**Product**
A floor-standing meat chopper built as a chef figure with two cleavers that mince meat on a board.

**Who and why**
- A city market authority equips its halls by tender and lends the machines to butchers and dumpling stalls.
- Stalls want hand-chopped texture without the labour, and a show that draws a queue.
- Hall fitters do the repairs, so bearings and other wear parts of the drive must be catalogue items.

**Output**
- 2.5 kg a batch in three minutes, 50 kg an hour
- At least 600 blows a minute, both cleavers together
- At least 400 N at the middle of an edge, for skin and gristle
- A bone that gets under a raised cleaver must not stall or break the drive

**Size and place**
- At most 1,300 mm long and 1,300 mm high; passes an 850 mm doorway
- Worked from a low stool: chopping surface no higher than 550 mm
- At most 220 kg; two people roll it over level floors
- The figure's head can be turned toward the queue

**Supply and safety**
- 220 V single phase from a 16 A socket; 1,500 W motor
- Stays stopped after a power cut
- Hands kept away from the drive
- Exposed electrics to IP54

**Hygiene and wear**
- Halls at 20 °C; the board is washed at 55 °C
- Food-contact surfaces to EC 1935/2004
- No lubricant above the chopping table
- Board and its surround come off for washing with ordinary hand tools
- Refacing the board and regrinding the cleavers may take off 8 mm together before either is replaced

**Volume and maker**
- 200 machines a year
- A small food-machinery works with welding, machining, sheet-metal and paint shops. Foundries, forges, plastics moulders, platers, heat treaters and drive-part dealers are within reach.

## Design

**What one blow has to do**

Six hundred blows a minute from two cleavers is 300 each, so a blade has 0.1 s to come down. The batch is about 2.4 litres of meat. The two hard cases are a bone under the edge and a hot board that has grown.

**The board turns, the cleavers stay in line**

A board could slide sideways under the blades. In an 850 mm doorway it could be only 425 mm wide, since it needs its own width again to travel. With 210 mm blades that works 425 x 210 mm, and the meat lies 27 mm deep. A round board turning under the same blades fits inside a ring of 493 mm bore, where the batch lies under 13 mm deep. The round board wins.

It is polyethylene, 510 mm across and 30 mm thick, with its top at 478 mm. The blades stop 38 mm short of its axis, so the middle must be turned over by hand, with the cleavers stopped.

**Rockers driven both ways**

A cam could lift each cleaver and let it drop. The middle of the edge rises about 100 mm, and free fall over that takes √(2 x 0.1 / 9.81) = 0.14 s, which is too slow. A crank drives the arm both ways.

Each arm rocks 18 degrees on a pedestal in front of the bust. Its tail runs into the bust, where a rod from the crank pushes it. Pulleys of 63 and 250 mm bring 1,400 rpm down to 353, or 706 blows a minute. The rods are 108 mm apart, so two keyed eccentrics of 35 mm throw sit on a straight 30 mm shaft between pillow blocks. The return blow described below pulls a rod with about 4,000 - 800 = 3,200 N. At the right rod that bends the shaft by 178 N·m, or 103 MPa on the 26 mm core left beside a key seat.

The arms rise forward by 3.5 degrees. Without that, their lower edge would pass less than 1 mm over the ring's lip; with it they clear by 11 mm.

**A bone under the edge**

The crank has 0.95 x 10.2 x 250/63 = 38 N·m. With a rigid rod, ten degrees before dead centre, that becomes 38 / (0.035 x sin 10°) = 6.3 kN, and still more closer in. A slipping clutch would not limit it. So the rod pushes through a die spring of 18.3 N/mm, fitted 43.5 mm short of its free length: 800 N. On the board this gives 800 x 209/304 = 550 N at mid-edge.

The spring can give by 74 mm, more than the crank's 70 mm stroke, so any bone that fits under a raised blade is ridden over. Each millimetre that the rod nuts are wound down takes one from the 74, and 8 mm would leave 66, 4 short of the stroke. So the stem's thread ends where it stops them 2 mm below their middle setting. That keeps 74 - 2 = 72 mm, or 70.25 mm if they bite a full pitch into the thread's run-out. After a full stroke the rod carries 2,080 N, which is 1,550 N at mid-edge and about 2.4 kN at the heel. The spring is then squeezed by 43.5 + 70 = 113.5 mm, 37% of its free length and about all that a blue one may give. Its maker must confirm this, and 2 mm more at the lowest setting, or the throw must shrink. Squeezing the spring takes (800 + 2,080)/2 x 0.07 = 101 J; the motor gives 38 x π = 119 J in that half turn, and the large pulley helps as a flywheel.

A polyurethane buffer takes the return blow, estimated at 4 kN and still to be tested. In the stem's 7.75 mm neck that is 85 MPa. It can come back up to 353 times a minute, so the fatigue strength of stem and crankshaft, with the notches of thread and key seat and the belts' pull, must be worked out before release.

**Pivots that run dry**

Ball bearings that only rock to and fro under shock dent their races, and grease may not drip on meat. Pivots and tails therefore run on ground 25 mm journals in PTFE-lined bushes. The worst bush pressure is estimated at no more than 21 MPa against 140 allowed at slow speed. The pivots' journals, which bear it, rub at 0.046 m/s on average, which makes 21 x 0.046 = 0.97 MPa·m/s against about 1.8 for steady running; the linings' wear life has yet to be calculated.

**Closing the force loop**

A bone under the heel pulls a pedestal up with about 2.1 + 2.4 = 4.5 kN, while crank and board are pushed down. Sheet and angle alone would flex. Two 60 x 40 mm box columns join the pedestal plate to the crank's bearers, and two 40 mm box spines run on to a tie beam beside the spindle. An acetal pad, 0.2 mm under the carrier disc, backs the struck side. The edge should lift about 0.3 mm under 700 N; that is an estimate to be tested.

**Turning the board**

The board is given 60 N·m at 8.4 rpm, only 53 W. A chain from the crank drives a 40:1 worm reducer hung on the spindle, with a torque arm in a rubber bush. Equal sprockets would give exactly 40 strokes a turn, and every cut would fall on an old one. With 19 and 20 teeth there are 42.1. Two taper roller bearings hold the spindle.

Between 20 and 55 °C the board grows about 510 x 0.00018 x 35 = 3.2 mm. It has 4 mm of play and sits with radial slots on three screws, which centre and drive it hot or cold.

**A ring that floats**

The stainless ring stands still on the turning board, pressed down by two springs of about 19 N, and carries two scrapers that steer mince inward. It can sink 12 mm as the board wears. Blade slots take up 10 mm. The two posts differ in size, so the ring cannot go back the wrong way round.

**The figure**

Torso and head are hollow and undercut. Injection tools suit far more than 200 a year, and thermoformed halves would leave seams to seal. Both are rotationally moulded in PA6, with 4 and 3 mm walls. The head turns on a flanged pin, braked by squeezed foam.

**What 200 a year asks of the rest**

Frame and pedestals are sawn, laser-cut and turned steel, welded; castings would need patterns and still need boring. The threads in the frame's thick plates and the bores for the bushes are finished after welding. Deck, ring, carrier disc, rim clips, arms and pedestals are 304 stainless, and the blades are hardened 420. Motor, reducer, bearings, belts, chain, die springs and bushes are catalogue parts.

**Leads**

The mains lead has a 16 A plug to IEC 60309 with a bayonet ring, rated IP67; an ordinary moulded plug has no rating against water. The lead reaches a 16 A, 30 mA breaker behind the bust, then a two-button switch with no-volt release and a 10 A overload trip. The motor lead enters through a cord grip, and clips hold it high over the chain.

**Assembly and service**

The painted frame takes the reducer, then spindle, crank, motor, chain and belts. Guard, casters, panels and deck follow, then disc, board and ring. Each pedestal comes down with its arm, its swivel passing over the rod's stem; nuts wind the spring down and set the edge on the board. The bust goes on last.

To change a belt, the motor slides in 25 mm and the belt passes through the 22 mm between large pulley and deck. To wash the board, the post caps come off by hand and the blades with two spanners, and the ring tips off over the arms.

**Check against the brief**

- Batch, hourly output and hand-chopped texture: to be tested. An hour's 50 kg is 20 batches, so filling, turning over and emptying must fit into the three minutes.
- Blows: met, 706 a minute for 600.
- Edge force: met, 550 N for 400; about 450 N with the rod nuts let up by 8 mm, the slack end of their setting.
- Bone: to be tested. By calculation the drive rides over it, but 101 J of 119 is a thin margin, and the spring's squeeze awaits its maker's word. The thread's end under the rod nuts keeps the spring's travel above the stroke but leaves little room to set the edge: it can be raised by only 2 x 304/209 = 2.9 mm, to be checked against the scatter of the welded frames.
- Length, height: met, 1,160 mm with brake pedals forward and about 1,150 mm, of 1,300 each.
- Doorway: met, 744 of 850 mm with both pedals outward.
- Chopping surface: met, 478 of 550 mm.
- Mass: to be weighed; about 180 kg is expected.
- Rolling: four swivel casters, two braked; to be tested with two people.
- Turning head: met, its pin has no stop.
- Supply: met, 220 V and 1,500 W, 9.5 A at full load.
- Restart: met by the no-volt release.
- Hands and drive: missed. Panels, deck and a floor guard with 6 mm slots shut off belts and chain, but the bust's 20 mm slots let a finger in above and below the moving arms. The hood called for below must reach the bust and close them off.
- IP54: met on the machine by the ratings of motor, switch, breaker box and plug. The plug's IP67 holds only in a matching IP67 socket, so the authority must confirm before delivery that the halls have them. The installation is to be spray-tested.
- Hot wash: met, 3.2 of 4 mm.
- Food contact: to be certified. The disc and clips at the board's rim are stainless, at a higher price than painted steel, so that no paint can chip off beside the meat.
- No lubricant above the table: met, the highest grease is under the spindle's seal at 434 mm, below the board's top at 478.
- Removal with hand tools: met, but the blades must come off each time. Two clip-on edge covers, as long as the 210 mm blades, and a pair of cut-resistant gloves are to be packed with every machine, but aren't in the model yet. A cover is fitted before the blade's nuts are loosened or, if the edge has stopped on the board, as soon as the blade is lifted off.
- Wear: met, 10 mm for 8.
- Catalogue wear parts: met for bearings, bushes, belts, chain and die springs.

The main weakness is that the cleavers are open. There is no hood and no emergency stop beyond the red button, and this must be settled with the safety authority before delivery. A clear hood over board, cleavers and arms must be added, locked until the crank stands still and barring any start while it is open, with a latching emergency stop within reach of the stool. Opening it to turn over the middle takes time, so the three-minute batch has to be tested with it. The machine also has only one speed.

Still to be worked out are the hood's shape round the swinging arms, how it opens for washing, how its lock senses that the crank stands still, where the emergency stop sits, and the circuit that joins both to the no-volt release. The model that follows has none of this, and it holds up the machine's release, since without it someone could be hurt.

design.py (build123d, millimetres) builds the pieces and their assembly, and ends with product, the parts list, where each made piece names the folder of its shop programs. Its other words: bodies: what moves as one, the first standing still; joins: how the copies of a body hold; joints: a tree, each at 0 in the pose drawn; after: joints that move first; holds_by: the pair that keeps a setting, or hand, or load; stops: copies that meet at the end of a range; loops: pins that close a linkage; couples: gears, screws, belts and cables; followers: pushed along until they touch; springs: their two ends; cables: drawn only; order: each copy with the way it comes from, and how far; show: about six seconds of the product at work; carries: the load of its use; yearly: how many are made in a year; spec: the ratings, loads, sizes and flows of such a product; drives: what moves each axis; tools: tool points with their payload; unit: two parts of one bought reducer or screw. Part 1 of 4:

FILE: design.py
"""Chef-figure meat chopper: two cleavers strike a turning board in turn, all driven by one motor.

x runs from the board to the bust, y across, z up. Left and right are the chef's own.
"""
from functools import cache
from itertools import pairwise
from math import acos, asin, atan, atan2, ceil, cos, degrees, hypot, pi, radians, sin, sqrt, tan

from build123d import *


BASE = (Align.CENTER, Align.CENTER, Align.MIN)
CORNER = (Align.MIN, Align.MIN)
SIDES = (-1, 1)
PITCH = {4: 0.7, 5: 0.8, 6: 1, 8: 1.25, 10: 1.5, 12: 1.75, 14: 2, 16: 2}      # ISO 261 coarse threads
CLEAR = {4: 4.5, 5: 5.5, 6: 6.6, 8: 9, 10: 11, 14: 15.5}            # ISO 273 clearance holes
LOOSE = {4: 4.8, 5: 7, 6: 8, 10: 12}                                # holes that take up the welded frame's scatter
LEAD_IN = 0.5

# ---------------------------------------------------------------- cabinet
LENGTH, WIDTH, FRAME_Z, DECK_Z = 1100, 640, 120, 430
DECK_T, PANEL_T, PANEL_BEND_R, PANEL_FLANGE = 2, 1, 1, 38      # the flange under the deck
LEG, WEB, MEMBER_WEB = 40, 5, 4                                # angle steel of the frame
FRAME_TOP = DECK_Z - DECK_T - PANEL_T
FRAME_X, FRAME_Y = LENGTH / 2 - PANEL_T, WIDTH / 2 - PANEL_T
TOP_X, TOP_Y = FRAME_X - PANEL_BEND_R, FRAME_Y - PANEL_BEND_R  # the top rails stand back from the panels' bends
UPRIGHT_L = FRAME_TOP - FRAME_Z - 2 * LEG
MEMBER_L = 2 * (TOP_Y - WEB)
SHEET_SCREW, SCREW_EDGE = 5, 15
SCREW_X, SCREW_Y = LENGTH / 2 - SCREW_EDGE, WIDTH / 2 - SCREW_EDGE
CORNER_SCREW_X = 528      # clear of the rails' mitres
LEFT_DECK_X = (-CORNER_SCREW_X, -220, -38, 167, 361, CORNER_SCREW_X)
RIGHT_DECK_X = (-CORNER_SCREW_X, -352, -38, 167, CORNER_SCREW_X)
SIDE_SCREW_X = (-449, -264, -70, 135, 304, 480)
END_SCREW_Y = (-200, 0, 200)
LOW_SCREW_Z, MID_SCREW_Z = FRAME_Z + LEG / 2, (FRAME_Z + FRAME_TOP) / 2
GROMMET_X, GROMMET_Z, GROMMET_HOLE, GROMMET_D = 97, 321, 20, 27
GROMMET_L, GROMMET_BARB = 16, 0.6      # inside the panel
SWITCH_X, SWITCH_Y, SWITCH_SIZE, SWITCH_SCREWS = 112, -226, (46, 82, 52), 52

# Frame members and plates
SHELF_Z = FRAME_Z + WEB + LEG
PLATE_T, THICK_T, PLATE_R = 6, 10, 5
SHELF_MEMBER_X = (-202, 83, 465)
MOTOR_PLATE_X, MOTOR_PLATE_W, MOTOR_SLOT, NOTCH_GAP = (-192, 95), 183, (-28, 25), 4      # the slots' ends: ISO 155 take-up, and room to lay the belts on
PEDESTAL_PLATE_X, PEDESTAL_PLATE_W = (45, 160), 300
PEDESTAL_PLATE_Z = DECK_Z - DECK_T - THICK_T
ANVIL_PLATE_X, ANVIL_PLATE_W = (-200, -100), 180
SPINDLE_PLATE_Z, SPINDLE_PLATE_W = 396, 190
BEARER_H, BEARER_W, BEARER_WALL, BEARER_L = 70, 50, 5, 440
COLUMN_X, COLUMN_SIZE, BEAM_W, BOX_WALL = 103, (60, 40), 40, 4      # box tube that takes the blow round from pivots to crank and board
COLUMN_H = PEDESTAL_PLATE_Z - SHELF_Z
COLLAR_SIZE, COLLAR_WALL, COLLAR_HIGH, COLLAR_X = (100, 160), 2, 20, 321
SPINDLE_COLLAR_D, LOW_COLLAR_H = 110, 6
CLIP_Z, HIGH_CLIP_AT = 330, (84, -138)      # the motor lead's clips: on a column, and under the pedestal plate, where it crosses high over the chain
GUARD_T, GUARD_GAP, GUARD_SCREW_X = 0.8, 6, (-330, 0, 330)
VENT, VENT_X, VENT_PITCH, VENT_COUNT = (110, 6), (-60, 290), (20, 130), (10, 3)

# ---------------------------------------------------------------- casters
CASTER_X, CASTER_Y, CASTER_TRAIL = 490, 265, 35
CASTER_PAD, CASTER_PLATE, CASTER_BOLTS = (110, 90), (95, 70, 4), (75, 45)
CASTER_H = FRAME_Z - THICK_T
WHEEL_D, WHEEL_W, AXLE_D, FORK_T, RACE_D, RACE_H = 75, 32, 10, 3, 44, 12
PEDAL_ROLL_X, PEDAL_ROLL_DROP, PEDAL_ROLL_D, PEDAL_SEAM, PEDAL_WAIST_X, PEDAL_WAIST_R = 20, 4, 8, 3, 48, 12
CASTER_HEADINGS = (-94, -90, 90, 90)

# ---------------------------------------------------------------- board, spindle and ring
BOARD_X, BOARD_D, BOARD_T, BOARD_EDGE = -315, 510, 30, 4
DISC_D, DISC_T, DISC_Z = 520, 9, DECK_Z + 9
DRIP_D, DRIP_H = 500, 0.5      # the disc is faced on both sides, underneath within a drip rim
BOARD_Z = DISC_Z + DISC_T
BOARD_TOP = BOARD_Z + BOARD_T
WEAR = 10      # what refacing the board and regrinding a blade may take off together
BOARD_PLAY, BOARD_CHAMFER = 4, 2      # between the clips, for a board 45 K warmer than the disc; the lead-in under its edge
RIM_CLIP_W, RIM_CLIP_H, RIM_CLIP_T, RIM_CLIP_R = 14, 27, 6, (BOARD_D + BOARD_PLAY) / 2
RIM_SCREW_H, RIM_SCREW_L, RIM_SCREW_IN = 19, 30, 12
BOARD_SLOT_W, BOARD_SLOT_L, BOARD_SLOT_H = 7, 16, 15      # radial slots in which the rim screws centre and drive the board
RIM_CLIP_ANGLES = [-76 + 120 * k for k in range(3)]

# Spindle on two 30207 taper roller bearings, from the disc's underside down
TAPER_BORE, TAPER_D, TAPER_T, TAPER_CONE, TAPER_CUP = 35, 72, 18.25, 17, 15
SEAL_BORE, SEAL_D, SEAL_W = 70, 90, 10
SPINDLE_PILOT_D, SPINDLE_PILOT_H, SPINDLE_BOLT_CIRCLE = 25, 6, 52
SPINDLE_HEAD_H, SPINDLE_NECK_D, UPPER_SEAT, LOWER_SEAT = 22, 44, -26, -118
SPINDLE_THREAD_END, SPINDLE_PITCH, OUTPUT_D, OUTPUT_SHOULDER_D = -134, 1.5, 25, 30
LOCK_NUT_D, LOCK_NUT_H, LOCK_WASHER_T = 52, 9, 1.25      # KM7 with MB7
HOUSING_TOP, HOUSING_END, HOUSING_COLLAR_D, HOUSING_D, HOUSING_BORE = -4, -120, 100, 90, 62
HOUSING_FLANGE_D, HOUSING_FLANGE_T, HOUSING_BOLT_CIRCLE = 140, 12, 120
HOUSING_SEAT = SPINDLE_PLATE_Z + THICK_T - DISC_Z
SEAL_SEAT = HOUSING_TOP - SEAL_W - 1
PRESS, HARD_PRESS, SLIP = 0.012, 0.03, 0.02      # interference on ball bearings (k5, N7) and on taper roller bearings (n6, P7); play of a sliding seat

# A sliding pad just under the struck side of the disc
ANVIL_X, ANVIL_Y, ANVIL_SIZE, ANVIL_T, ANVIL_SHIM_T, ANVIL_SCREW_PITCH, ANVIL_SINK = -125, 40, (40, 160), 8, 0.8, 80, 1

RING_D, RING_H, RING_T = 496, 88, 1.5
BEAD_HEIGHTS, BEAD_W, BEAD_RISE, LIP_R, LIP_ANGLE = (29, 58), 12, 2.5, 5, 50
STAY_H, STAY_HOLE, STAY_L = 14, 8.5, 95
POST_ANGLES, POST_Y = (241, 61), 304
POST_R = POST_Y / sin(radians(POST_ANGLES[1]))
POST_D, POST_H, POST_PLAY = 16, 108, 0.3
POST_THREAD, FOOT_STUD, CAP_STUD = 10, 18, 14
POST_STUB, POST_FLAT_H = 50, 8      # the post parts inside its sleeve: the upper length comes off with the cap and frees the ring
# The two sides differ, so that a ring put back the wrong way round neither seats on the far post's head nor takes the far cap
FAR_POST_D, FAR_HEAD_H = 19, 6
SLEEVE_MOUTH, SLEEVE_BORE = {"near": 17, "far": 20}, {"near": 14, "far": 16}
CAP_THREAD, POST_FLATS = {"near": 8, "far": 10}, {"near": 13, "far": 16}
SLEEVE_D, SLEEVE_H, SLEEVE_Z, SLEEVE_NECK_D, RING_LIFT = 25, 36, 470, 19, 8
SLEEVE_MOUTH_H = DECK_Z + POST_STUB - SLEEVE_Z + WEAR + 2      # the ring follows the board down by all its wear, and 2 more
SLEEVE_BOSS_D, SLEEVE_BOSS_L, SLEEVE_FLAT = 14, 24, 11.5
CAP_D, CAP_H, CAP_EYE_D, CAP_EYE_H = 26, 23, 16, 1      # the eye is the sunk disc in a cap's top
SPRING_D, SPRING_WIRE, SPRING_COILS, SPRING_FREE = 23.2, 1.6, 6, 52
SPRING_L = DECK_Z + POST_H - SLEEVE_Z - SLEEVE_H
SCRAPER_T, SCRAPER_H, SCRAPER_TIP_H, SCRAPER_GAP = 3, 52, 4, 0.5
SCRAPER_BEND_R, SCRAPER_TAB = 3, 15      # the tab reaches this far to each side of its hole
# Length, the curved part of it, bend, and the end of the tab that the plough leaves from: 1 with the board's run, -1 against it
LONG_SCRAPER, SHORT_SCRAPER = (150, 95, 118, -1), (96, 60, 39, 1)

# ---------------------------------------------------------------- arms
PIVOT_Z = 607
ARMS = {"left": (116, 0, 6), "right": (90, 108, 20)}      # pivot x, y, and the bend toward the left
ARM_W, ARM_T, ARM_RAKE = 80, 10, 3.5                      # the bar rises by the rake when the edge is level
ARM_BEND_AT, ARM_BEND_R, ARM_HEAD_L = 180, 15, 228
APRON_START, APRON_DROP, APRON_R = 24, 96, 3
TAIL, HORN_H, HORN_W, HORN_R = 205, 107, 64, 8            # inside the bust the tail turns up to its boss, to make room for a long spring
TAIL_BOSS_D, TAIL_SPIGOT_D = 44, 36
BLADE_L, BLADE_H, BLADE_T = 210, 96, 4
BLADE_BOLTS, BLADE_BOLT_H, BLADE_HOLE = 130, 62, 8.4      # a new blade stands on its bolts, at the lower end of its slots
BEVEL_ANGLE, EDGE_ANGLE, EDGE_T = 4, 14, 0.8              # a long flank and a short edge on each side
BOSS_D, BOSS_L, BOSS_GAP = 56, 43, 2
# Pivot and tail each rock on a ground journal in two flanged ISO 3547 bushes, which bear 21 MPa at most of the 140 allowed
JOURNAL_D, JOURNAL_PLAY, END_PLAY, JOURNAL_BLEND = 25, 0.04, 0.2, 0.8
BUSH_D, BUSH_L, BUSH_FLANGE_D, BUSH_FLANGE_T, BUSH_SPAN = 28, 15, 35, 1.5, 40      # the span lies between the two flanges
THRUST_SHIM = (JOURNAL_D + 0.1, 35, 1)                    # DIN 988
CIRCLIP_T, CIRCLIP_W, CIRCLIP_GROOVE_W, CIRCLIP_GROOVE_D, CIRCLIP_LAND = 1.2, 4, 1.3, 23.9, 3      # DIN 471
PIN_SEAT_D, PIN_COLLAR_D, PIN_THREAD, PIN_THREAD_L = 20, 38, 16, 28      # the nut clamps the arm to the collar
PIN_SOCKET = 8                                            # for the key that holds the pin against its nut
FOOT_SIZE, FOOT_T, FOOT_BOLTS = (60, 100), 12, 70
STAND_W, STAND_T, STAND_EDGE = 50, 20, 3

# ---------------------------------------------------------------- drive
CHAIN_PITCH, CHAIN_ROLLER, CHAIN_INSIDE, CHAIN_PLATE, CHAIN_PLATE_T = 12.7, 8.5, 7.75, 11, 1.5      # ISO 606 08B-1
CRANK_TEETH, WORM_TEETH = 19, 20      # 42.1 strokes to a turn of the board: each turn's cuts fall between those of the last
SPROCKET_T, SPROCKET_HUB_D, SPROCKET_L, CHAIN_Y = 7.2, 55, 28, -124
REDUCER_CENTRES, REDUCER_RATIO, REDUCER_HALF, REDUCER_D, REDUCER_BOLT_CIRCLE = 63, 40, 52, 144, 95
WORM_D, WORM_SHOULDER, WORM_END, WHEEL_HUB_D, WHEEL_HUB_L = 19, 90, 130, 40, 112
TORQUE_REACH, TORQUE_ANGLE, TORQUE_EYE_D, TORQUE_HUB_D = 140, 45, 40, 120      # the reducer hangs on the spindle; its plate is a torque arm
TORQUE_BUSH_D, TORQUE_BUSH_L, TORQUE_SLEEVE_D = 22, 18, 14
SHELF_TOP = SHELF_Z + PLATE_T
REDUCER_PLATE_Z = SHELF_TOP + (TORQUE_BUSH_L - PLATE_T) / 2
WORM_X, WORM_Z = BOARD_X + REDUCER_CENTRES, REDUCER_PLATE_Z + PLATE_T + REDUCER_HALF
BLOCK_H, BLOCK_BOLTS, BLOCK_BASE, BLOCK_D, BLOCK_W = 42.9, 121, (165, 48, 17), 82, 30      # UCP206
INSERT_D, INSERT_L, INSERT_SHORT = 42, 38.1, 15.9
CRANK_D, THROW, CRANK_X, CRANK_Z = 30, 35, 317, SHELF_Z + BEARER_H + BLOCK_H
CRANK_POSE = 157                                           # of the left eccentric, from upright toward the rear
RIDER_X, RIDER_Z, RIDER_R, RIDER_HALF, RIDER_W = CRANK_X - 100, 251, 50, 12, 21      # it lifts the chain's slack strand; its bolt lies RIDER_HALF under the crest
RIDER_LUG_W, RIDER_LUG_H, RIDER_SLOT = 30, 56, (10, 44)
BIG_BORE, BIG_D, BIG_W = 110, 140, 16                      # 61822
ECCENTRIC_L, ECCENTRIC_SHOULDER, ECCENTRIC_SHOULDER_D = 26, 3, 116
BIG_CLIP_T, BIG_CLIP_W, BIG_GROOVE_W, BIG_GROOVE = 2.5, 4, 2.65, 2.3      # snap rings SW 110 and SB 140; the groove changes the diameter by this
STRAP_D, STRAP_T, STRAP_LIP, STRAP_LIP_D = 168, 25, 2.5, 134
STRAP_REACH, STRAP_SHANK_W, STRAP_ROOT_R, STRAP_TAP_DEPTH = 104, 40, 12, 21
# The push rod is screwed into the strap, and its stem slides through a swivel on the arm's tail. A die spring pushes the swivel up against a buffer under two
# nuts, which lift the blade and take the return blow (4 kN at most). The spring can give by more than the crank's whole stroke, so whatever fits
# under a raised edge is ridden over: at the middle of the edge it gives at 900 N when running, and never presses with more than 1550 N.
ROD_TRAVEL = 2 * THROW + 4
PUSH_ROD_D, PUSH_ROD_THREAD, PUSH_ROD_STUD, PUSH_ROD_FLATS, PUSH_ROD_FLAT_Z = 16, 12, 18, 13, (10, 26)
STEM_THREAD, STEM_STUD, STEM_TAP_DEPTH, STEM_SOCKET = 10, 18, 21, 6
ROD_SLIDE_D, ROD_SLIDE_PLAY, ROD_SETTING = 14, 0.2, 2      # the play lets the swivel cock by a degree as the arm twists; the nuts can be wound down this far, and let up by 8
ROD_BUSH_D, ROD_BUSH_L = 16, 10                            # ISO 3547
ROD_SPRING_D, ROD_SPRING_BORE, ROD_SPRING_FREE = 31.5, 16.5, 305      # ISO 10243 blue, 18.3 N/mm: 800 N as fitted, 2080 N a stroke further on
SWIVEL_W, SWIVEL_HOLE = 40, 14.5
BUFFER_D, BUFFER_BORE, BUFFER_L, BUFFER_SQUEEZE = 40, 13.5, 32, 0.8      # ISO 10069-1
BUFFER_WASHER = (13.5, 44, 4)                              # ISO 7094
WASHERS = {5: (5.3, 10, 1), 8: (8.4, 16, 1.6), 10: (10.5, 20, 2), 14: (15, 28, 2.5), 16: (17, 30, 3)}      # ISO 7089
END_WASHER = (CLEAR[10], 38, PLATE_T)                      # thick enough to span the reducer's hollow shaft
ROD_OFFSET = ARM_T / 2 + BOSS_GAP + BUSH_FLANGE_T + SWIVEL_W / 2
ROD_Y = {side: y - ROD_OFFSET for side, (x, y, bend) in ARMS.items()}      # each rod pushes in line with the middle of its pedestal
STRAP_FACE = ECCENTRIC_SHOULDER + BIG_W + STRAP_LIP        # the strap's lipped face, along its eccentric
ECCENTRIC_Y = {side: y + STRAP_T / 2 - STRAP_FACE for side, y in ROD_Y.items()}
SHAFT_SLEEVE_D, SHAFT_SLEEVE_L = 40, 31                    # each eccentric lies between this sleeve and a long one
LONG_SLEEVE_L = ECCENTRIC_Y["right"] - ECCENTRIC_Y["left"] - ECCENTRIC_L - SHAFT_SLEEVE_L
BLOCK_Y = (ECCENTRIC_Y["left"] - SHAFT_SLEEVE_L - INSERT_SHORT, ECCENTRIC_Y["right"] + ECCENTRIC_L + LONG_SLEEVE_L + INSERT_SHORT)
COLUMN_Y = [y - s * (BEARER_W + COLUMN_SIZE[1]) / 2 for y, s in zip(BLOCK_Y, SIDES)]      # against the bearers' webs
CRANK_START, CRANK_L = -150, 400
SMALL_PULLEY_D, BIG_PULLEY_D, PULLEY_W, PULLEY_L, PULLEY_Y = 63, 250, 35, 50, 197      # ISO 4183, two SPA grooves; a belt passes between the large rim and the deck
GROOVE_PITCH, GROOVE_W, GROOVE_ABOVE, GROOVE_BELOW, GROOVE_ANGLE, BELT_H = 15, 11, 2.75, 11, 38, 10
BELT_L = 1250                                              # on the datum line
BELT_RUN = BELT_L - pi * (BIG_PULLEY_D + SMALL_PULLEY_D) / 2
BELT_SPAN = (BELT_RUN + sqrt(BELT_RUN ** 2 - 2 * (BIG_PULLEY_D - SMALL_PULLEY_D) ** 2)) / 4
MOTOR_Y, MOTOR_H, MOTOR_D, MOTOR_L = 195, 90, 156, 285      # IEC 60072, frame 90L
MOTOR_SHAFT_D, MOTOR_SHAFT_L, MOTOR_FEET, MOTOR_FOOT_BACK, MOTOR_FOOT_T = 24, 50, (140, 125), 56, 12
MOTOR_Z = SHELF_TOP + MOTOR_H
MOTOR_X = CRANK_X - sqrt(BELT_SPAN ** 2 - (CRANK_Z - MOTOR_Z) ** 2)
MOTOR_MID_Y = MOTOR_Y - MOTOR_FOOT_BACK - MOTOR_FEET[1] / 2
MOTOR_BASE_W, TERMINAL_BOX = 180, (125, 80, 100)           # the box holds the capacitors too, and is on the motor's side
JACK_X, JACK_L, JACK_EYE_D, JACK_EYE_T, JACK_LUG_W, JACK_LUG_H = -184, 100, 18, 9, 40, 28      # DIN 444 M8: it draws the motor by a foot bolt
JACK_H = MOTOR_FOOT_T + JACK_EYE_T / 2
BREAKER_X, BREAKER_Y, BREAKER_SIZE, BREAKER_SCREWS, BREAKER_SPIGOT = 492, 110, (54, 100, 78), 70, (16, 10)      # on the deck behind the bust
DECK_EARTH_AT, FRAME_EARTH_AT, PANEL_EARTH_AT = (470, 10), (200, 404), (470, 350)      # x and y, y and z, x and z
KEYS = {"short": (8, 7, 25, 4), "long": (8, 7, 40, 4), "worm": (6, 6, 25, 3.5)}      # DIN 6885 A: width, height, length, seat depth
KEY_PLAY, SPROCKET_KEY = 0.3, 10      # the key's middle from the chain's line, toward the hub
CRANK_KEYS = [("short", CHAIN_Y - SPROCKET_KEY, 0), ("short", ECCENTRIC_Y["left"] + ECCENTRIC_L / 2, 0),
              ("short", ECCENTRIC_Y["right"] + ECCENTRIC_L / 2, 180), ("long", PULLEY_Y + PULLEY_L / 2, 0)]

# ---------------------------------------------------------------- bust
BUST_WALL, HEAD_WALL, FLOOR_LIP, FLOOR_R = 4, 3, 12, 15      # the floor is cut out within the lip
NECK_X, BUST_Y, COLLAR_H = 338, 85, 457
TORSO_HALF, TORSO_EDGE = 182, 7
TORSO_FRONT, CHEST_FRONT, TORSO_BACK = -82, -91, 120      # from the neck's axis
CHEST_H, SHOULDER_H, CROWN_X = 322, 428, 4                # above the deck
NECK_ROWS = [(360, -77, 87, 82), (COLLAR_H, -74, 70, 65)]      # height, front, back, half width
SCARF_RISE, SCARF_EDGE, SCARF_SIDE_H, SCARF_POINT_H, SCARF_V_ANGLE = 2, 6, 440, 418, 22
PLACKET_W, PLACKET_RISE, PLACKET_EDGE = 32, 1.5, 3
BUTTON_R, BUTTON_RISE, BUTTON_HEIGHTS = 12, 1.6, [86 + 89 * k for k in range(4)]
SLOT_W, SLOT_H, SLOT_R = 20, 217, 3
BUST_SCREW_X, BUST_SCREW_H = (296, 419), 30
LEFT_RAIL_X, RIGHT_RAIL_X = (83, 537), (200, 522)
LEFT_RAIL_SCREW_X, RIGHT_RAIL_SCREW_X, RAIL_SCREW_OUT = (93, 527), (215, 510), 23
NECK_HOLE, NECK_PLAY, NECK_FLANGE, FELT_D, FELT_T, PAD_T, PAD_SQUEEZED = 70, 0.4, (96, 6), 108, 2, 8, 5.5      # the head's pivot
HEAD_Z = DECK_Z + COLLAR_H + FELT_T

# Head, from the middle of the neck's underside: height, front, back, half width, backward tilt
HEAD_ROWS = [
    (0, -65, 60, 55, 0), (2, -71, 66, 61, 0), (8, -75, 68, 65, 0), (16, -81, 69, 68, 0), (24, -88, 70, 71, 0),
    (34, -91, 72, 73, 0), (46, -92, 75, 76, 0), (62, -94, 79, 79, 0), (86, -95, 85, 82, 1),
    (110, -94, 89, 83, 4), (128, -94, 91, 83, 7), (146, -96, 93, 82, 10), (158, -95, 94, 82, 11),
    (163, -98, 99, 85, 11), (170, -98, 101, 87, 11), (184, -97, 103, 87, 10), (197, -96, 105, 89, 9),       # hat band
    (205, -101, 111, 96, 8), (214, -117, 126, 117, 7), (221, -129, 137, 131, 7), (229, -134, 142, 136, 7),  # brim
    (238, -128, 136, 130, 7), (247, -104, 112, 107, 7), (255, -63, 71, 67, 7), (258, -20, 28, 24, 7)]       # crown
# Relief of the face: strokes through (across, height, half width, rise); a negative rise is a hollow
FACE = {
    "nose": [(0, 140, 12, 1), (0, 126, 13, 6), (0, 110, 16, 14), (0, 96, 19, 21)],
    "nostril": [(8, 93, 12, 3), (14, 91, 11, 6)],
    "eye socket": [(24, 131, 15, -3), (46, 131, 16, -3)],
    "eyeball": [(33, 128, 11, 2), (39, 128, 11, 2)],
    "upper lid": [(21, 126, 5, 0.5), (29, 133, 5, 1.4), (41, 134, 5, 1.4), (53, 126, 5, 0.8)],
    "lower lid": [(22, 125, 5, 0.3), (36, 120, 5, 1), (52, 124, 5, 0.5)],
    "brow": [(15, 153, 8, 2), (27, 160, 8, 3), (40, 163, 8, 3), (58, 156, 6, 1.5)],
    "cheek": [(44, 98, 28, 3), (48, 104, 28, 3)],
    "upper lip": [(0, 69, 9, 4), (7, 70, 9, 4), (20, 69, 6, 1)],
    "mouth": [(0, 63, 5, -1.5), (12, 64, 5, -1.5), (23, 68, 6, -1.5)],
    "lower lip": [(0, 56, 9, 3.5), (8, 57, 9, 3), (18, 62, 6, 1)],
    "chin": [(0, 31, 20, 2), (6, 31, 20, 2)]}
# The same on the side of the head, through (behind the neck's axis, height, half width, rise)
EAR = {
    "rim": [(-15, 108, 9, 1), (-8, 126, 11, 4), (-1, 134, 12, 6), (8, 136, 12, 7), (17, 130, 12, 8), (21, 118, 12, 8),
            (20, 102, 12, 8), (12, 84, 12, 7), (-1, 70, 13, 5)],
    "shell": [(6, 118, 20, 2.5), (0, 88, 18, 2.5)],
    "bowl": [(-3, 106, 11, -3), (-4, 96, 10, -3)]}
HAIR = [(-53, 200), (-50, 148), (-35, 122), (-27, 94), (-19, 124), (2, 150), (26, 142), (33, 105), (28, 44), (130, 40), (130, 200)]
HAIR_RISE, HAIR_EDGE, HAIR_TOP, FACE_STEP, SECTION_POINTS = 2, 5, 158, 3, 72

# ---------------------------------------------------------------- hole patterns, in the machine's x and y


def polar(radius, angle, x=0):
    return x + radius * cos(radians(angle)), radius * sin(radians(angle))


def square(circle):
    """Four places on a bolt circle."""
    return [polar(circle / 2, 45 + 90 * k) for k in range(4)]


def grid(size, x=0, y=0):
    return [(x + i * size[0] / 2, y + j * size[1] / 2) for i in SIDES for j in SIDES]


POSTS = [polar(POST_R, angle, BOARD_X) for angle in POST_ANGLES]
LEFT_RAIL_Y, RIGHT_RAIL_Y = BUST_Y - TORSO_HALF, BUST_Y + TORSO_HALF
LEFT_RAIL_SCREWS = [(x, LEFT_RAIL_Y - RAIL_SCREW_OUT) for x in LEFT_RAIL_SCREW_X]
RIGHT_RAIL_SCREWS = [(x, RIGHT_RAIL_Y + RAIL_SCREW_OUT) for x in RIGHT_RAIL_SCREW_X]
REAR_SCREWS = [(SCREW_X, -179), (SCREW_X, 60), LEFT_RAIL_SCREWS[1]]      # the front has the same, turned half round
DECK_SCREWS = [*((x, -SCREW_Y) for x in LEFT_DECK_X), *((x, SCREW_Y) for x in RIGHT_DECK_X), *REAR_SCREWS[:2], *((-x, -y) for x, y in REAR_SCREWS)]
# Holes in a top rail and in the panel's flange on it: along the side, in from the cabinet's face, thread
LEFT_TOP_HOLES = [*((x, SCREW_EDGE, SHEET_SCREW) for x in LEFT_DECK_X), (POSTS[0][0], WIDTH / 2 - POST_Y, POST_THREAD)]
RIGHT_TOP_HOLES = [*((-x, SCREW_EDGE, SHEET_SCREW) for x in RIGHT_DECK_X), *((-x, WIDTH / 2 - y, SHEET_SCREW) for x, y in RIGHT_RAIL_SCREWS),
                   (-POSTS[1][0], WIDTH / 2 - POST_Y, POST_THREAD)]
END_TOP_HOLES = [(y, LENGTH / 2 - x, SHEET_SCREW) for x, y in REAR_SCREWS]
SIDE_SCREWS = [*((x, LOW_SCREW_Z) for x in SIDE_SCREW_X), *((s * SCREW_X, MID_SCREW_Z) for s in SIDES)]
END_SCREWS = [*((y, LOW_SCREW_Z) for y in END_SCREW_Y), *((s * SCREW_Y, MID_SCREW_Z) for s in SIDES)]
PEDESTAL_Y = {side: y - ARM_T / 2 - BOSS_GAP - BOSS_L / 2 for side, (x, y, bend) in ARMS.items()}
PEDESTAL_BOLTS = [(ARMS[side][0], y + s * FOOT_BOLTS / 2) for side, y in PEDESTAL_Y.items() for s in SIDES]
SWITCH_BOLTS = [(SWITCH_X, SWITCH_Y + s * SWITCH_SCREWS / 2) for s in SIDES]
GUARD_SCREWS = [*((x, s * (FRAME_Y - LEG / 2)) for x in GUARD_SCREW_X for s in SIDES), *((s * (FRAME_X - LEG / 2), 0) for s in SIDES)]
MOTOR_BOLTS = grid(MOTOR_FEET, MOTOR_X, MOTOR_MID_Y)
COLLAR_Y = sum(ROD_Y.values()) / 2
BREAKER_BOLTS = [(BREAKER_X, BREAKER_Y + s * BREAKER_SCREWS / 2) for s in SIDES]
ANVIL_SCREWS = [(ANVIL_X, ANVIL_Y + s * ANVIL_SCREW_PITCH / 2) for s in SIDES]
TORQUE_AT = polar(TORQUE_REACH, TORQUE_ANGLE, BOARD_X)

# ---------------------------------------------------------------- the crank and rocker

TAIL_REACH, TAIL_RISE = hypot(TAIL, HORN_H), degrees(atan2(HORN_H, TAIL)) - ARM_RAKE      # the rise is over the level, with the edge on the board


def tail_eye(side, lift):
    """x and z of the boss on an arm's tail, with its blade raised by lift."""
    turn = radians(TAIL_RISE - lift)
    return ARMS[side][0] + TAIL_REACH * cos(turn), PIVOT_Z + TAIL_REACH * sin(turn)


def rod_length(side):
    """Set so that the edge is on the board at dead centre."""
    x, z = tail_eye(side, 0)
    return hypot(x - CRANK_X, z - CRANK_Z) - THROW


def lift_for(side, x, z, reach):
    """The arm's lift at which the boss on its tail lies reach from (x, z)."""
    dx, dz = x - ARMS[side][0], PIVOT_Z - z
    span = hypot(dx, dz)
    return degrees(atan2(dz, dx) - acos((TAIL_REACH ** 2 + span ** 2 - reach ** 2) / (2 * TAIL_REACH * span))) + TAIL_RISE


THROW_POSE = {"left": CRANK_POSE, "right": CRANK_POSE + 180}
BIG_END = {side: (CRANK_X + THROW * sin(radians(turn)), CRANK_Z + THROW * cos(radians(turn))) for side, turn in THROW_POSE.items()}
LIFT = {side: lift_for(side, *BIG_END[side], rod_length(side)) for side in ARMS}
SWING = {side: lift_for(side, CRANK_X, CRANK_Z, rod_length(side) - THROW) for side in ARMS}

# ---------------------------------------------------------------- sketches that many pieces share


def between(a, b, t):
    return [p + (q - p) * t for p, q in zip(a, b)]


def corners(profile):
    """A turned outline as (radius, z), from (diameter, z) or (diameter, z, chamfer)."""
    points, out = [(p[0] / 2, p[1]) for p in profile], []
    for k, (here, given) in enumerate(zip(points, profile)):
        if len(given) == 2:
            out.append(here)
            continue
        for other in (points[k - 1], points[(k + 1) % len(points)]):
            out.append(tuple(between(here, other, given[2] / hypot(other[0] - here[0], other[1] - here[1]))))
    return out


def half_section(profile):
    """The sketch that revolves about Z into a turned piece."""
    with BuildSketch(Plane.XZ) as sketch:
        with BuildLine():
            Polyline(corners(profile), close=True)
        make_face()
    return sketch.sketch


def tube_profile(bore, outside, start, end, edge=LEAD_IN):
    return [(bore, start, edge), (outside, start, edge), (outside, end, edge), (bore, end, edge)]


def drill_depth(thread, depth):
    return depth + 3 * PITCH[thread]


@cache
def tapped_hole(thread, depth):
    """The room of a blind tapped hole, from z = 0 down, with its drill's point."""
    core, floor = round(thread - PITCH[thread] + 0.01, 1), -drill_depth(thread, depth)
    with BuildPart() as hole:
        revolve(half_section([(0, 0), (thread, 0), (thread, -depth), (core, -depth), (core, floor), (0, floor - 0.3 * core)]), Axis.Z)
    return hole.part


def socket(flats, z):
    with BuildSketch(Plane.XY.offset(z)) as sketch:
        RegularPolygon(flats / 2, 6, major_radius=False)
    return sketch.sketch


def socket_drill(flats):
    """Diameter and depth of the hole that a hexagon socket is broached in."""
    return flats + 0.2, flats + 3


def socket_hole(flats):
    """The room of a broached socket, from z = 0 down."""
    d, depth = socket_drill(flats)
    with BuildPart() as hole:
        revolve(half_section([(0, 0), (d, 0), (d, -depth), (0, -depth - 0.3 * d)]), Axis.Z)
        extrude(socket(flats, 0), -flats)
    return hole.part


def key_seat(kind, shaft_d, z, turn=0):
    """The sketch at the floor of a key's seat in a shaft along Z."""
    width, height, length, depth = KEYS[kind]
    out = Vector(*polar(1, turn), 0)
    with BuildSketch(Plane(out * (shaft_d / 2 - depth) + Vector(0, 0, z), x_dir=(0, 0, 1), z_dir=out)) as sketch:
        SlotOverall(length, width)
    return sketch.sketch


def keyway_top(kind, bore):
    width, height, length, depth = KEYS[kind]
    return bore / 2 - depth + height + KEY_PLAY


def keyed_bore(kind, bore):
    """A hub's bore with its keyway toward +X."""
    with BuildSketch() as sketch:
        Circle(bore / 2)
        Rectangle(keyway_top(kind, bore), KEYS[kind][0], align=(Align.MIN, Align.CENTER))
    return sketch.sketch


def bend_allowance(angle, radius, thickness):
    return radians(angle) * (radius + k_factor(radius, thickness) * thickness)


def k_factor(radius, thickness):
    return 0.38 if radius <= thickness else 0.43 if radius <= 3 * thickness else 0.5


def beyond_bend(start, angle, radius, thickness):
    """Where a flange lies that folds up toward -X from x = start: its origin is the end of the bend."""
    return Pos(start, 0, radius + thickness) * Rot(0, angle, 0) * Pos(0, 0, -radius - thickness)


def bend_section(start, low, high, thickness):
    with BuildSketch(Plane.YZ.offset(start)) as sketch:
        with Locations((low, 0)):
            Rectangle(high - low, thickness, align=CORNER)
    return sketch.sketch


def bend_axis(start, radius, thickness):
    return Axis((start, 0, radius + thickness), (0, 1, 0))


# ---------------------------------------------------------------- frame, all of it


def angle_section(web):
    """Angle steel across X: its legs run along +Y and +Z from the axis."""
    with BuildSketch(Plane.YZ) as sketch:
        Rectangle(LEG, web, align=CORNER)
        Rectangle(web, LEG, align=CORNER)
    return sketch.sketch


def angle_bar(length, flat_holes=(), upright_holes=(), mitred=False, web=WEB):
    """A length of angle about its middle. Holes are (x, distance from the heel, diameter)."""
    with BuildPart() as bar:
        extrude(angle_section(web), length / 2, both=True)
        if mitred:
            for s in SIDES:
                split(bisect_by=Plane((s * length / 2, 0, 0), z_dir=(-s, -1, 0)))
        for x, y, d in flat_holes:
            with Locations((x, y, 0)):
                Cylinder(d / 2, web, align=BASE, mode=Mode.SUBTRACT)
        for x, z, d in upright_holes:
            with Locations(Plane((x, 0, z), z_dir=(0, 1, 0))):
                Cylinder(d / 2, web, align=BASE, mode=Mode.SUBTRACT)
    return bar.part


def top_rail_holes(holes):
    """The top rails lie upside down; a post passes through, into a nut that is welded under the rail."""
    return [(-along, inset - PANEL_T - PANEL_BEND_R, thread if thread == SHEET_SCREW else CLEAR[thread]) for along, inset, thread in holes]


# For the floor guard's screws, then for the panel's
BOTTOM_SIDE_HOLES = [(x, LEG / 2, SHEET_SCREW) for x in GUARD_SCREW_X], [(x, LOW_SCREW_Z - FRAME_Z, SHEET_SCREW) for x in SIDE_SCREW_X]
BOTTOM_END_HOLES = [(0, LEG / 2, SHEET_SCREW)], [(y, LOW_SCREW_Z - FRAME_Z, SHEET_SCREW) for y in END_SCREW_Y]
UPRIGHT_HOLES = [(0, SCREW_EDGE - PANEL_T, SHEET_SCREW)]


def make_left_top_rail():
    return angle_bar(2 * TOP_X, top_rail_holes(LEFT_TOP_HOLES), mitred=True)


def make_right_top_rail():
    return angle_bar(2 * TOP_X, top_rail_holes(RIGHT_TOP_HOLES), mitred=True)


def make_end_top_rail():
    return angle_bar(2 * TOP_Y, top_rail_holes(END_TOP_HOLES), mitred=True)


def make_side_bottom_rail():
    return angle_bar(2 * FRAME_X, *BOTTOM_SIDE_HOLES, mitred=True)


def make_end_bottom_rail():
    return angle_bar(2 * FRAME_Y, *BOTTOM_END_HOLES, mitred=True)


def make_upright():
    return angle_bar(UPRIGHT_L, UPRIGHT_HOLES, UPRIGHT_HOLES)


def make_cross_member():
    return angle_bar(MEMBER_L, web=MEMBER_WEB)


def make_bearer():
    """Channel under a pillow block; the block stands on the flange at +Y."""
    with BuildPart() as bearer:
        with BuildSketch(Plane.YZ):
            Rectangle(BEARER_H, BEARER_W, align=(Align.CENTER, Align.MIN))
            with Locations((0, BEARER_WALL)):
                Rectangle(BEARER_H - 2 * BEARER_WALL, BEARER_W, align=(Align.CENTER, Align.MIN), mode=Mode.SUBTRACT)
        extrude(amount=BEARER_L / 2, both=True)
        with Locations([Plane((s * BLOCK_BOLTS / 2, BEARER_H / 2, BEARER_W / 2), z_dir=(0, 1, 0)) for s in SIDES]):
            Hole(CLEAR[14] / 2, BEARER_WALL)
    return bearer.part


def box_tube(size, length):
    """A length of box tube, standing on its end."""
    with BuildPart() as tube:
        with BuildSketch():
            RectangleRounded(*size, 2 * BOX_WALL)
            offset(amount=-BOX_WALL, mode=Mode.SUBTRACT)
        extrude(amount=length)
    return tube.part


COLUMN_FRONT, TIE_BACK = COLUMN_X - COLUMN_SIZE[0] / 2, BOARD_X + SPINDLE_PLATE_W / 2 + BEAM_W
SPINE_L = COLUMN_FRONT - TIE_BACK


def make_column():
    """Joins the pedestal plate to a bearer and a spine; the tapped hole takes the cable clip, and vents the tube."""
    with BuildPart() as column:
        add(box_tube(COLUMN_SIZE, COLUMN_H))
        with Locations(Plane((-COLUMN_SIZE[0] / 2, 0, CLIP_Z - SHELF_Z), z_dir=(-1, 0, 0))):
            Hole(3, BOX_WALL)
    return column.part


def make_spine():
    return box_tube((BEAM_W, BEAM_W), SPINE_L)


def make_tie_beam():
    return box_tube((BEAM_W, BEAM_W), MEMBER_L)


def plate_outline(span, width, y=0):
    with BuildSketch() as sketch:
        with Locations((sum(span) / 2, y)):
            RectangleRounded(span[1] - span[0], width, PLATE_R)
    return sketch.sketch


def make_motor_plate():
    """Notched round the right column; the ear at its front holds the reducer's torque arm."""
    with BuildPart() as plate:
        with BuildSketch():
            add(plate_outline(MOTOR_PLATE_X, MOTOR_PLATE_W, MOTOR_MID_Y))
            add(plate_outline((TORQUE_AT[0] - TORQUE_EYE_D / 2, MOTOR_X), TORQUE_EYE_D, TORQUE_AT[1]))
            with Locations((COLUMN_X, COLUMN_Y[1])):
                RectangleRounded(*(size + 2 * NOTCH_GAP for size in COLUMN_SIZE), PLATE_R, mode=Mode.SUBTRACT)
            with Locations([(x + sum(MOTOR_SLOT) / 2, y) for x, y in MOTOR_BOLTS]):
                SlotCenterToCenter(MOTOR_SLOT[1] - MOTOR_SLOT[0], CLEAR[8], mode=Mode.SUBTRACT)
            with Locations(TORQUE_AT):
                SlotCenterToCenter(LOOSE[10], CLEAR[8], mode=Mode.SUBTRACT)
        extrude(amount=PLATE_T)
    return plate.part


def make_reducer_plate():
    """The torque arm, along +X; its rubber bush lets the reducer follow the spindle."""
    leave = degrees(acos((TORQUE_HUB_D - TORQUE_EYE_D) / 2 / TORQUE_REACH))
    with BuildPart() as plate:
        with BuildSketch():
            with BuildLine():
                hub = CenterArc((0, 0), TORQUE_HUB_D / 2, leave, 360 - 2 * leave)
                eye = CenterArc((TORQUE_REACH, 0), TORQUE_EYE_D / 2, -leave, 2 * leave)
                Line(hub @ 1, eye @ 0)
                Line(eye @ 1, hub @ 0)
            make_face()
        extrude(amount=PLATE_T)
        Hole(WHEEL_HUB_D / 2 + PLATE_R)
        with PolarLocations(REDUCER_BOLT_CIRCLE / 2, 4, 45 - TORQUE_ANGLE):
            Hole(CLEAR[8] / 2)
        with Locations((TORQUE_REACH, 0)):
            Hole(TORQUE_BUSH_D / 2)
    return plate.part


PEDESTAL_PLATE_TAPS = [*((x, y, 10) for x, y in PEDESTAL_BOLTS), (*LEFT_RAIL_SCREWS[0], SHEET_SCREW), (*HIGH_CLIP_AT, 6)]
ANVIL_PLATE_TAPS = [(x, y, 6) for x, y in ANVIL_SCREWS]
SPINDLE_PLATE_TAPS = [(x, y, 8) for x, y in square(HOUSING_BOLT_CIRCLE)]
CASTER_PAD_TAPS = [(x, y, 8) for x, y in grid(CASTER_BOLTS)]
RIM_CLIP_TAPS = [(0, RIM_SCREW_H, 6)]


def tapped_plate(outline, thickness, taps):
    with BuildPart() as plate:
        extrude(outline, thickness)
        for x, y, thread in taps:
            with Locations((x, y)):
                Hole(thread / 2)
    return plate.part


def lug_outline(width, height, radius):
    with BuildSketch() as sketch:
        Rectangle(width, height, align=(Align.CENTER, Align.MIN))
        fillet(sketch.vertices().group_by(Axis.Y)[-1], radius)
    return sketch.sketch


def make_anvil_plate():
    return tapped_plate(plate_outline(ANVIL_PLATE_X, ANVIL_PLATE_W, sum(COLUMN_Y) / 2), THICK_T, ANVIL_PLATE_TAPS)


def make_pedestal_plate():
    return tapped_plate(plate_outline(PEDESTAL_PLATE_X, PEDESTAL_PLATE_W), THICK_T, PEDESTAL_PLATE_TAPS)


def make_spindle_plate():
    with BuildSketch() as outline:
        RectangleRounded(SPINDLE_PLATE_W, SPINDLE_PLATE_W, PLATE_R)
        Circle(HOUSING_D / 2 + 0.2, mode=Mode.SUBTRACT)
    return tapped_plate(outline.sketch, THICK_T, SPINDLE_PLATE_TAPS)


def make_caster_pad():
    return tapped_plate(plate_outline((-CASTER_PAD[0] / 2, CASTER_PAD[0] / 2), CASTER_PAD[1]), THICK_T, CASTER_PAD_TAPS)


def make_jack_lug():
    """The jack screw drops into its fork."""
    with BuildPart() as lug:
        with BuildSketch():
            add(lug_outline(JACK_LUG_W, JACK_LUG_H, PLATE_R))
            SlotCenterPoint((0, JACK_LUG_H), (0, JACK_H), CLEAR[8], mode=Mode.SUBTRACT)
        extrude(amount=THICK_T)
    return lug.part


def make_rider_lug():
    with BuildPart() as lug:
        with BuildSketch():
            add(lug_outline(RIDER_LUG_W, RIDER_LUG_H, PLATE_R))
            SlotCenterPoint((0, sum(RIDER_SLOT) / 2), (0, RIDER_SLOT[0]), CLEAR[8], mode=Mode.SUBTRACT)
        extrude(amount=PLATE_T)
    return lug.part


# ---------------------------------------------------------------- deck and panels


def make_deck():
    with BuildPart() as deck:
        with BuildSketch():
            RectangleRounded(LENGTH, WIDTH, 1)
            for places, thread in ((DECK_SCREWS + LEFT_RAIL_SCREWS + RIGHT_RAIL_SCREWS, SHEET_SCREW), (POSTS + PEDESTAL_BOLTS, 10),
                                   (SWITCH_BOLTS + BREAKER_BOLTS, 4), (ANVIL_SCREWS, 6)):
                with Locations(places):
                    Circle(LOOSE[thread] / 2, mode=Mode.SUBTRACT)
            with Locations((BOARD_X, 0)):      # under the disc
                Circle(SPINDLE_COLLAR_D / 2 - COLLAR_WALL, mode=Mode.SUBTRACT)
            with Locations((COLLAR_X, COLLAR_Y)):      # under the bust
                RectangleRounded(*(size - 2 * COLLAR_WALL for size in COLLAR_SIZE), COLLAR_WALL, mode=Mode.SUBTRACT)
            with Locations((BREAKER_X, BREAKER_Y)):      # for the earth wires, under the breaker box
                Circle(BREAKER_SPIGOT[0] / 2 + 0.5, mode=Mode.SUBTRACT)
        extrude(amount=DECK_T)
    return deck.part


def make_floor_guard():
    """Keeps hands from belts and chain; the motor's air goes in by one field of slots and out by the other."""
    with BuildPart() as guard:
        with BuildSketch():
            Rectangle(2 * TOP_X, 2 * TOP_Y)
            with GridLocations(2 * CASTER_X + CASTER_PAD[0], 2 * CASTER_Y + CASTER_PAD[1], 2, 2):
                RectangleRounded(*(2 * (size + GUARD_GAP) for size in CASTER_PAD), PLATE_R, mode=Mode.SUBTRACT)
            with Locations(GUARD_SCREWS):
                Circle(LOOSE[SHEET_SCREW] / 2, mode=Mode.SUBTRACT)
            with Locations([(x, 0) for x in VENT_X]):
                with GridLocations(*VENT_PITCH, *VENT_COUNT):
                    SlotOverall(*VENT, rotation=90, mode=Mode.SUBTRACT)
        extrude(amount=GUARD_T)
    return guard.part


def make_rod_collar():
    """An upstand that keeps wash water out of the opening in the deck."""
    with BuildPart() as collar:
        with BuildSketch():
            RectangleRounded(*COLLAR_SIZE, 2 * COLLAR_WALL)
            offset(amount=-COLLAR_WALL, mode=Mode.SUBTRACT)
        extrude(amount=COLLAR_HIGH)
    return collar.part


def make_spindle_collar():
    with BuildPart() as collar:
        Cylinder(SPINDLE_COLLAR_D / 2, LOW_COLLAR_H, align=BASE)
        Hole(SPINDLE_COLLAR_D / 2 - COLLAR_WALL)
    return collar.part


PANEL_SET_BACK = PANEL_T + PANEL_BEND_R
PANEL_BEND_Z = DECK_Z - DECK_T - PANEL_SET_BACK


def panel_face(length, holes):
    """A panel's face in the flat: +X runs down from its top bend, +Y along it. Holes are (along, height, diameter)."""
    with BuildSketch() as sketch:
        Rectangle(PANEL_BEND_Z - FRAME_Z, length, align=(Align.MIN, Align.CENTER))
        for along, height, d in holes:
            with Locations((PANEL_BEND_Z - height, -along)):
                Circle(d / 2, mode=Mode.SUBTRACT)
    return sketch.sketch


def panel_flange(length, slots):
    """The flange under the deck; its slots are open, so that the panel draws out once the screws through it are slack."""
    with BuildSketch() as sketch:
        Rectangle(PANEL_FLANGE - PANEL_SET_BACK, length, align=(Align.MAX, Align.CENTER))
        for along, inset, thread in slots:
            with Locations((PANEL_SET_BACK - inset - PANEL_FLANGE / 2, -along)):
                SlotCenterToCenter(PANEL_FLANGE, LOOSE[thread], mode=Mode.SUBTRACT)
    return sketch.sketch


SIDE_PANEL_HOLES = [(x, z, LOOSE[SHEET_SCREW]) for x, z in SIDE_SCREWS]

# Length, holes, the flange's length and its slots
LEFT_PANEL = (LENGTH, [*SIDE_PANEL_HOLES, (GROMMET_X, GROMMET_Z, GROMMET_HOLE)], LENGTH, LEFT_TOP_HOLES)
RIGHT_PANEL = (LENGTH, SIDE_PANEL_HOLES, LENGTH, RIGHT_TOP_HOLES)
END_PANEL = (2 * FRAME_Y - 1, [(y, z, LOOSE[SHEET_SCREW]) for y, z in END_SCREWS], 2 * (FRAME_Y - PANEL_FLANGE), END_TOP_HOLES)


def panel(length, holes, flange_length, slots):
    with BuildPart() as sheet:
        extrude(panel_face(length, holes), PANEL_T)
        revolve(bend_section(0, -flange_length / 2, flange_length / 2, PANEL_T), bend_axis(0, PANEL_BEND_R, PANEL_T), 90)
        extrude(beyond_bend(0, 90, PANEL_BEND_R, PANEL_T) * panel_flange(flange_length, slots), PANEL_T)
    return sheet.part


def make_left_panel():
    return panel(*LEFT_PANEL)


def make_right_panel():
    return panel(*RIGHT_PANEL)


def make_end_panel():
    return panel(*END_PANEL)


# ---------------------------------------------------------------- board and spindle

RELIEF_W = 3
SPINDLE_THREAD_START = LOWER_SEAT + 2
OUTPUT_SHOULDER = WORM_Z + WHEEL_HUB_L / 2 - DISC_Z
SPINDLE_END = OUTPUT_SHOULDER - WHEEL_HUB_L + 1      # short of the hub's end, so that the end bolt draws the hub to the shoulder
SPINDLE_PROFILE = [
    (0, SPINDLE_END), (OUTPUT_D - SLIP, SPINDLE_END, 1), (OUTPUT_D - SLIP, OUTPUT_SHOULDER), (OUTPUT_SHOULDER_D, OUTPUT_SHOULDER),
    (OUTPUT_SHOULDER_D, SPINDLE_THREAD_END), (TAPER_BORE, SPINDLE_THREAD_END, 1.5),
    (TAPER_BORE, UPPER_SEAT - TAPER_CONE - 3), (TAPER_BORE + HARD_PRESS, UPPER_SEAT - TAPER_CONE - 2), (TAPER_BORE + HARD_PRESS, UPPER_SEAT), (SPINDLE_NECK_D, UPPER_SEAT, LEAD_IN),
    (SPINDLE_NECK_D, -SPINDLE_HEAD_H), (SEAL_BORE, -SPINDLE_HEAD_H, 2), (SEAL_BORE, 0, LEAD_IN), (SPINDLE_PILOT_D, 0),
    (SPINDLE_PILOT_D, SPINDLE_PILOT_H, 1), (0, SPINDLE_PILOT_H)]
SPINDLE_TAP_DEPTH, END_TAP_DEPTH, TAB_SEAT = 14, 20, (6, 2.5)


def make_spindle():
    with BuildPart() as spindle:
        revolve(half_section(SPINDLE_PROFILE), Axis.Z)
        extrude(key_seat("long", OUTPUT_D, WORM_Z - DISC_Z), OUTPUT_D, mode=Mode.SUBTRACT)
        with BuildSketch(Plane.YZ.offset(TAPER_BORE / 2 - TAB_SEAT[1])):      # for the lock washer's tab
            SlotCenterPoint((0, SPINDLE_THREAD_END), (0, LOWER_SEAT), TAB_SEAT[0])
        extrude(amount=OUTPUT_D, mode=Mode.SUBTRACT)
        with Locations(square(SPINDLE_BOLT_CIRCLE)):
            add(tapped_hole(8, SPINDLE_TAP_DEPTH), mode=Mode.SUBTRACT)
        with Locations((0, 0, SPINDLE_END)):
            add(tapped_hole(10, END_TAP_DEPTH), rotation=(180, 0, 0), mode=Mode.SUBTRACT)
    return spindle.part


def make_end_washer():
    bore, outside, thickness = END_WASHER
    with BuildPart() as washer:
        Cylinder(outside / 2, thickness, align=BASE)
        Hole(bore / 2)
    return washer.part


CUP_SEAT_D = TAPER_D - HARD_PRESS
HOUSING_PROFILE = [
    (CUP_SEAT_D, HOUSING_END, 1), (HOUSING_D, HOUSING_END, 1), (HOUSING_D, HOUSING_SEAT), (HOUSING_FLANGE_D, HOUSING_SEAT, 1),
    (HOUSING_FLANGE_D, HOUSING_SEAT + HOUSING_FLANGE_T, 1), (HOUSING_COLLAR_D, HOUSING_SEAT + HOUSING_FLANGE_T), (HOUSING_COLLAR_D, HOUSING_TOP, 1),
    (SEAL_D, HOUSING_TOP, 1), (SEAL_D, SEAL_SEAT), (TAPER_D + 4, SEAL_SEAT), (TAPER_D + 4, UPPER_SEAT), (CUP_SEAT_D, UPPER_SEAT, 1),
    (CUP_SEAT_D, UPPER_SEAT - TAPER_T), (HOUSING_BORE, UPPER_SEAT - TAPER_T), (HOUSING_BORE, LOWER_SEAT + TAPER_T), (CUP_SEAT_D, LOWER_SEAT + TAPER_T)]


def make_spindle_housing():
    with BuildPart() as housing:
        revolve(half_section(HOUSING_PROFILE), Axis.Z)
        with Locations(square(HOUSING_BOLT_CIRCLE)):
            Hole(CLEAR[8] / 2)
    return housing.part


COUNTERSINK_D = {6: 13.5, 8: 18}      # ISO 10642


def anvil_outline():
    with BuildSketch() as sketch:
        SlotOverall(*ANVIL_SIZE[::-1], rotation=90)
        with GridLocations(0, ANVIL_SCREW_PITCH, 1, 2):
            Circle(CLEAR[6] / 2, mode=Mode.SUBTRACT)
    return sketch.sketch


def make_anvil_pad():
    """Backs the disc under a blow, and runs dry."""
    with BuildPart() as pad:
        extrude(anvil_outline(), ANVIL_T)
        with Locations([(0, s * ANVIL_SCREW_PITCH / 2, ANVIL_T) for s in SIDES]):
            CounterSinkHole(CLEAR[6] / 2, COUNTERSINK_D[6] / 2 + ANVIL_SINK, counter_sink_angle=90)
    return pad.part


def make_anvil_shim():
    """Its thickness is picked with a straight edge on the spindle's head, to leave 0.2 under the disc."""
    with BuildPart() as shim:
        extrude(anvil_outline(), ANVIL_SHIM_T)
    return shim.part


def disc_outline():
    with BuildSketch() as sketch:
        Circle(DISC_D / 2)
        with Locations([Rot(0, 0, angle) * Pos(RIM_CLIP_R, 0) for angle in RIM_CLIP_ANGLES]):
            Rectangle(2 * RIM_CLIP_T, RIM_CLIP_W + 0.4, align=(Align.MIN, Align.CENTER), mode=Mode.SUBTRACT)
        Circle(SPINDLE_PILOT_D / 2 + 0.15, mode=Mode.SUBTRACT)
    return sketch.sketch


def make_carrier_disc():
    with BuildPart() as disc:
        extrude(Pos(0, 0, -DRIP_H) * disc_outline(), DISC_T + DRIP_H)
        Cylinder(DRIP_D / 2, DRIP_H, align=(Align.CENTER, Align.CENTER, Align.MAX), mode=Mode.SUBTRACT)
        with Locations([(x, y, DISC_T) for x, y in square(SPINDLE_BOLT_CIRCLE)]):
            CounterSinkHole(CLEAR[8] / 2, COUNTERSINK_D[8] / 2, counter_sink_angle=90)
    return disc.part


def make_rim_clip():
    return tapped_plate(lug_outline(RIM_CLIP_W, RIM_CLIP_H, 2), RIM_CLIP_T, RIM_CLIP_TAPS)


def make_board():
    """Drops onto the three rim screws, and is free to grow along them."""
    with BuildPart() as board:
        Cylinder(BOARD_D / 2, BOARD_T, align=BASE)
        fillet(board.edges().sort_by(Axis.Z)[-1], BOARD_EDGE)
        chamfer(board.edges().sort_by(Axis.Z)[0], BOARD_CHAMFER)
        with BuildSketch():
            with PolarLocations(BOARD_D / 2, len(RIM_CLIP_ANGLES), RIM_CLIP_ANGLES[0]):
                SlotOverall(2 * BOARD_SLOT_L, BOARD_SLOT_W)
        extrude(amount=BOARD_SLOT_H, mode=Mode.SUBTRACT)
    return board.part


# ---------------------------------------------------------------- ring, scrapers and posts

RING_R = (RING_D - RING_T) / 2


def ring_wall():
    """The middle line of the ring's wall: two beads and a flared lip."""
    lip_start = RING_H - LIP_R * sin(radians(LIP_ANGLE))
    with BuildLine() as wall:
        last = 0
        for height in BEAD_HEIGHTS:
            Line((RING_R, last), (RING_R, height - BEAD_W / 2))
            for s in SIDES:
                foot, flank = (RING_R, height + s * BEAD_W / 2), (RING_R + BEAD_RISE / 2, height + s * BEAD_W / 4)
                TangentArc(foot, flank, tangent=(0, -s))
            ThreePointArc((flank[0], height - BEAD_W / 4), (RING_R + BEAD_RISE, height), flank)
            last = height + BEAD_W / 2
        Line((RING_R, last), (RING_R, lip_start))
        JernArc((RING_R, lip_start), (0, 1), LIP_R, -LIP_ANGLE)
    return wall.wire()


def make_ring():
    """A hoop of strip that stands still on the turning board; the stays pass through it on the Y axis."""
    with BuildPart() as ring:
        with BuildSketch(Plane.XZ):
            trace(ring_wall().edges(), RING_T)
        revolve(axis=Axis.Z)
        with Locations(Plane((0, 0, STAY_H), z_dir=(0, 1, 0))):
            Hole(STAY_HOLE / 2)
    return ring.part


def scraper_span(way):
    """The lower and the upper edge, from the stay; a scraper's +Y points down if way is 1, and up if it is -1."""
    foot = way * (STAY_H - SCRAPER_GAP)
    return foot, foot - way * SCRAPER_H


def scraper_tab(way):
    with BuildSketch() as sketch:
        with Locations((0, sum(scraper_span(way)) / 2)):
            Rectangle(2 * SCRAPER_TAB, SCRAPER_H)
        fillet(sketch.vertices().group_by(Axis.X)[-1], 2)
        Circle(STAY_HOLE / 2, mode=Mode.SUBTRACT)
    return sketch.sketch


def scraper_plough(length, curve, way):
    foot, top = scraper_span(way)
    shoulder, tip = (curve - length, top), (-length, foot - way * SCRAPER_TIP_H)
    with BuildSketch() as sketch:
        with BuildLine():
            Polyline(shoulder, (0, top), (0, foot), (-length, foot), tip)
            TangentArc(shoulder, tip, tangent=(-1, 0))
        make_face()
    return sketch.sketch
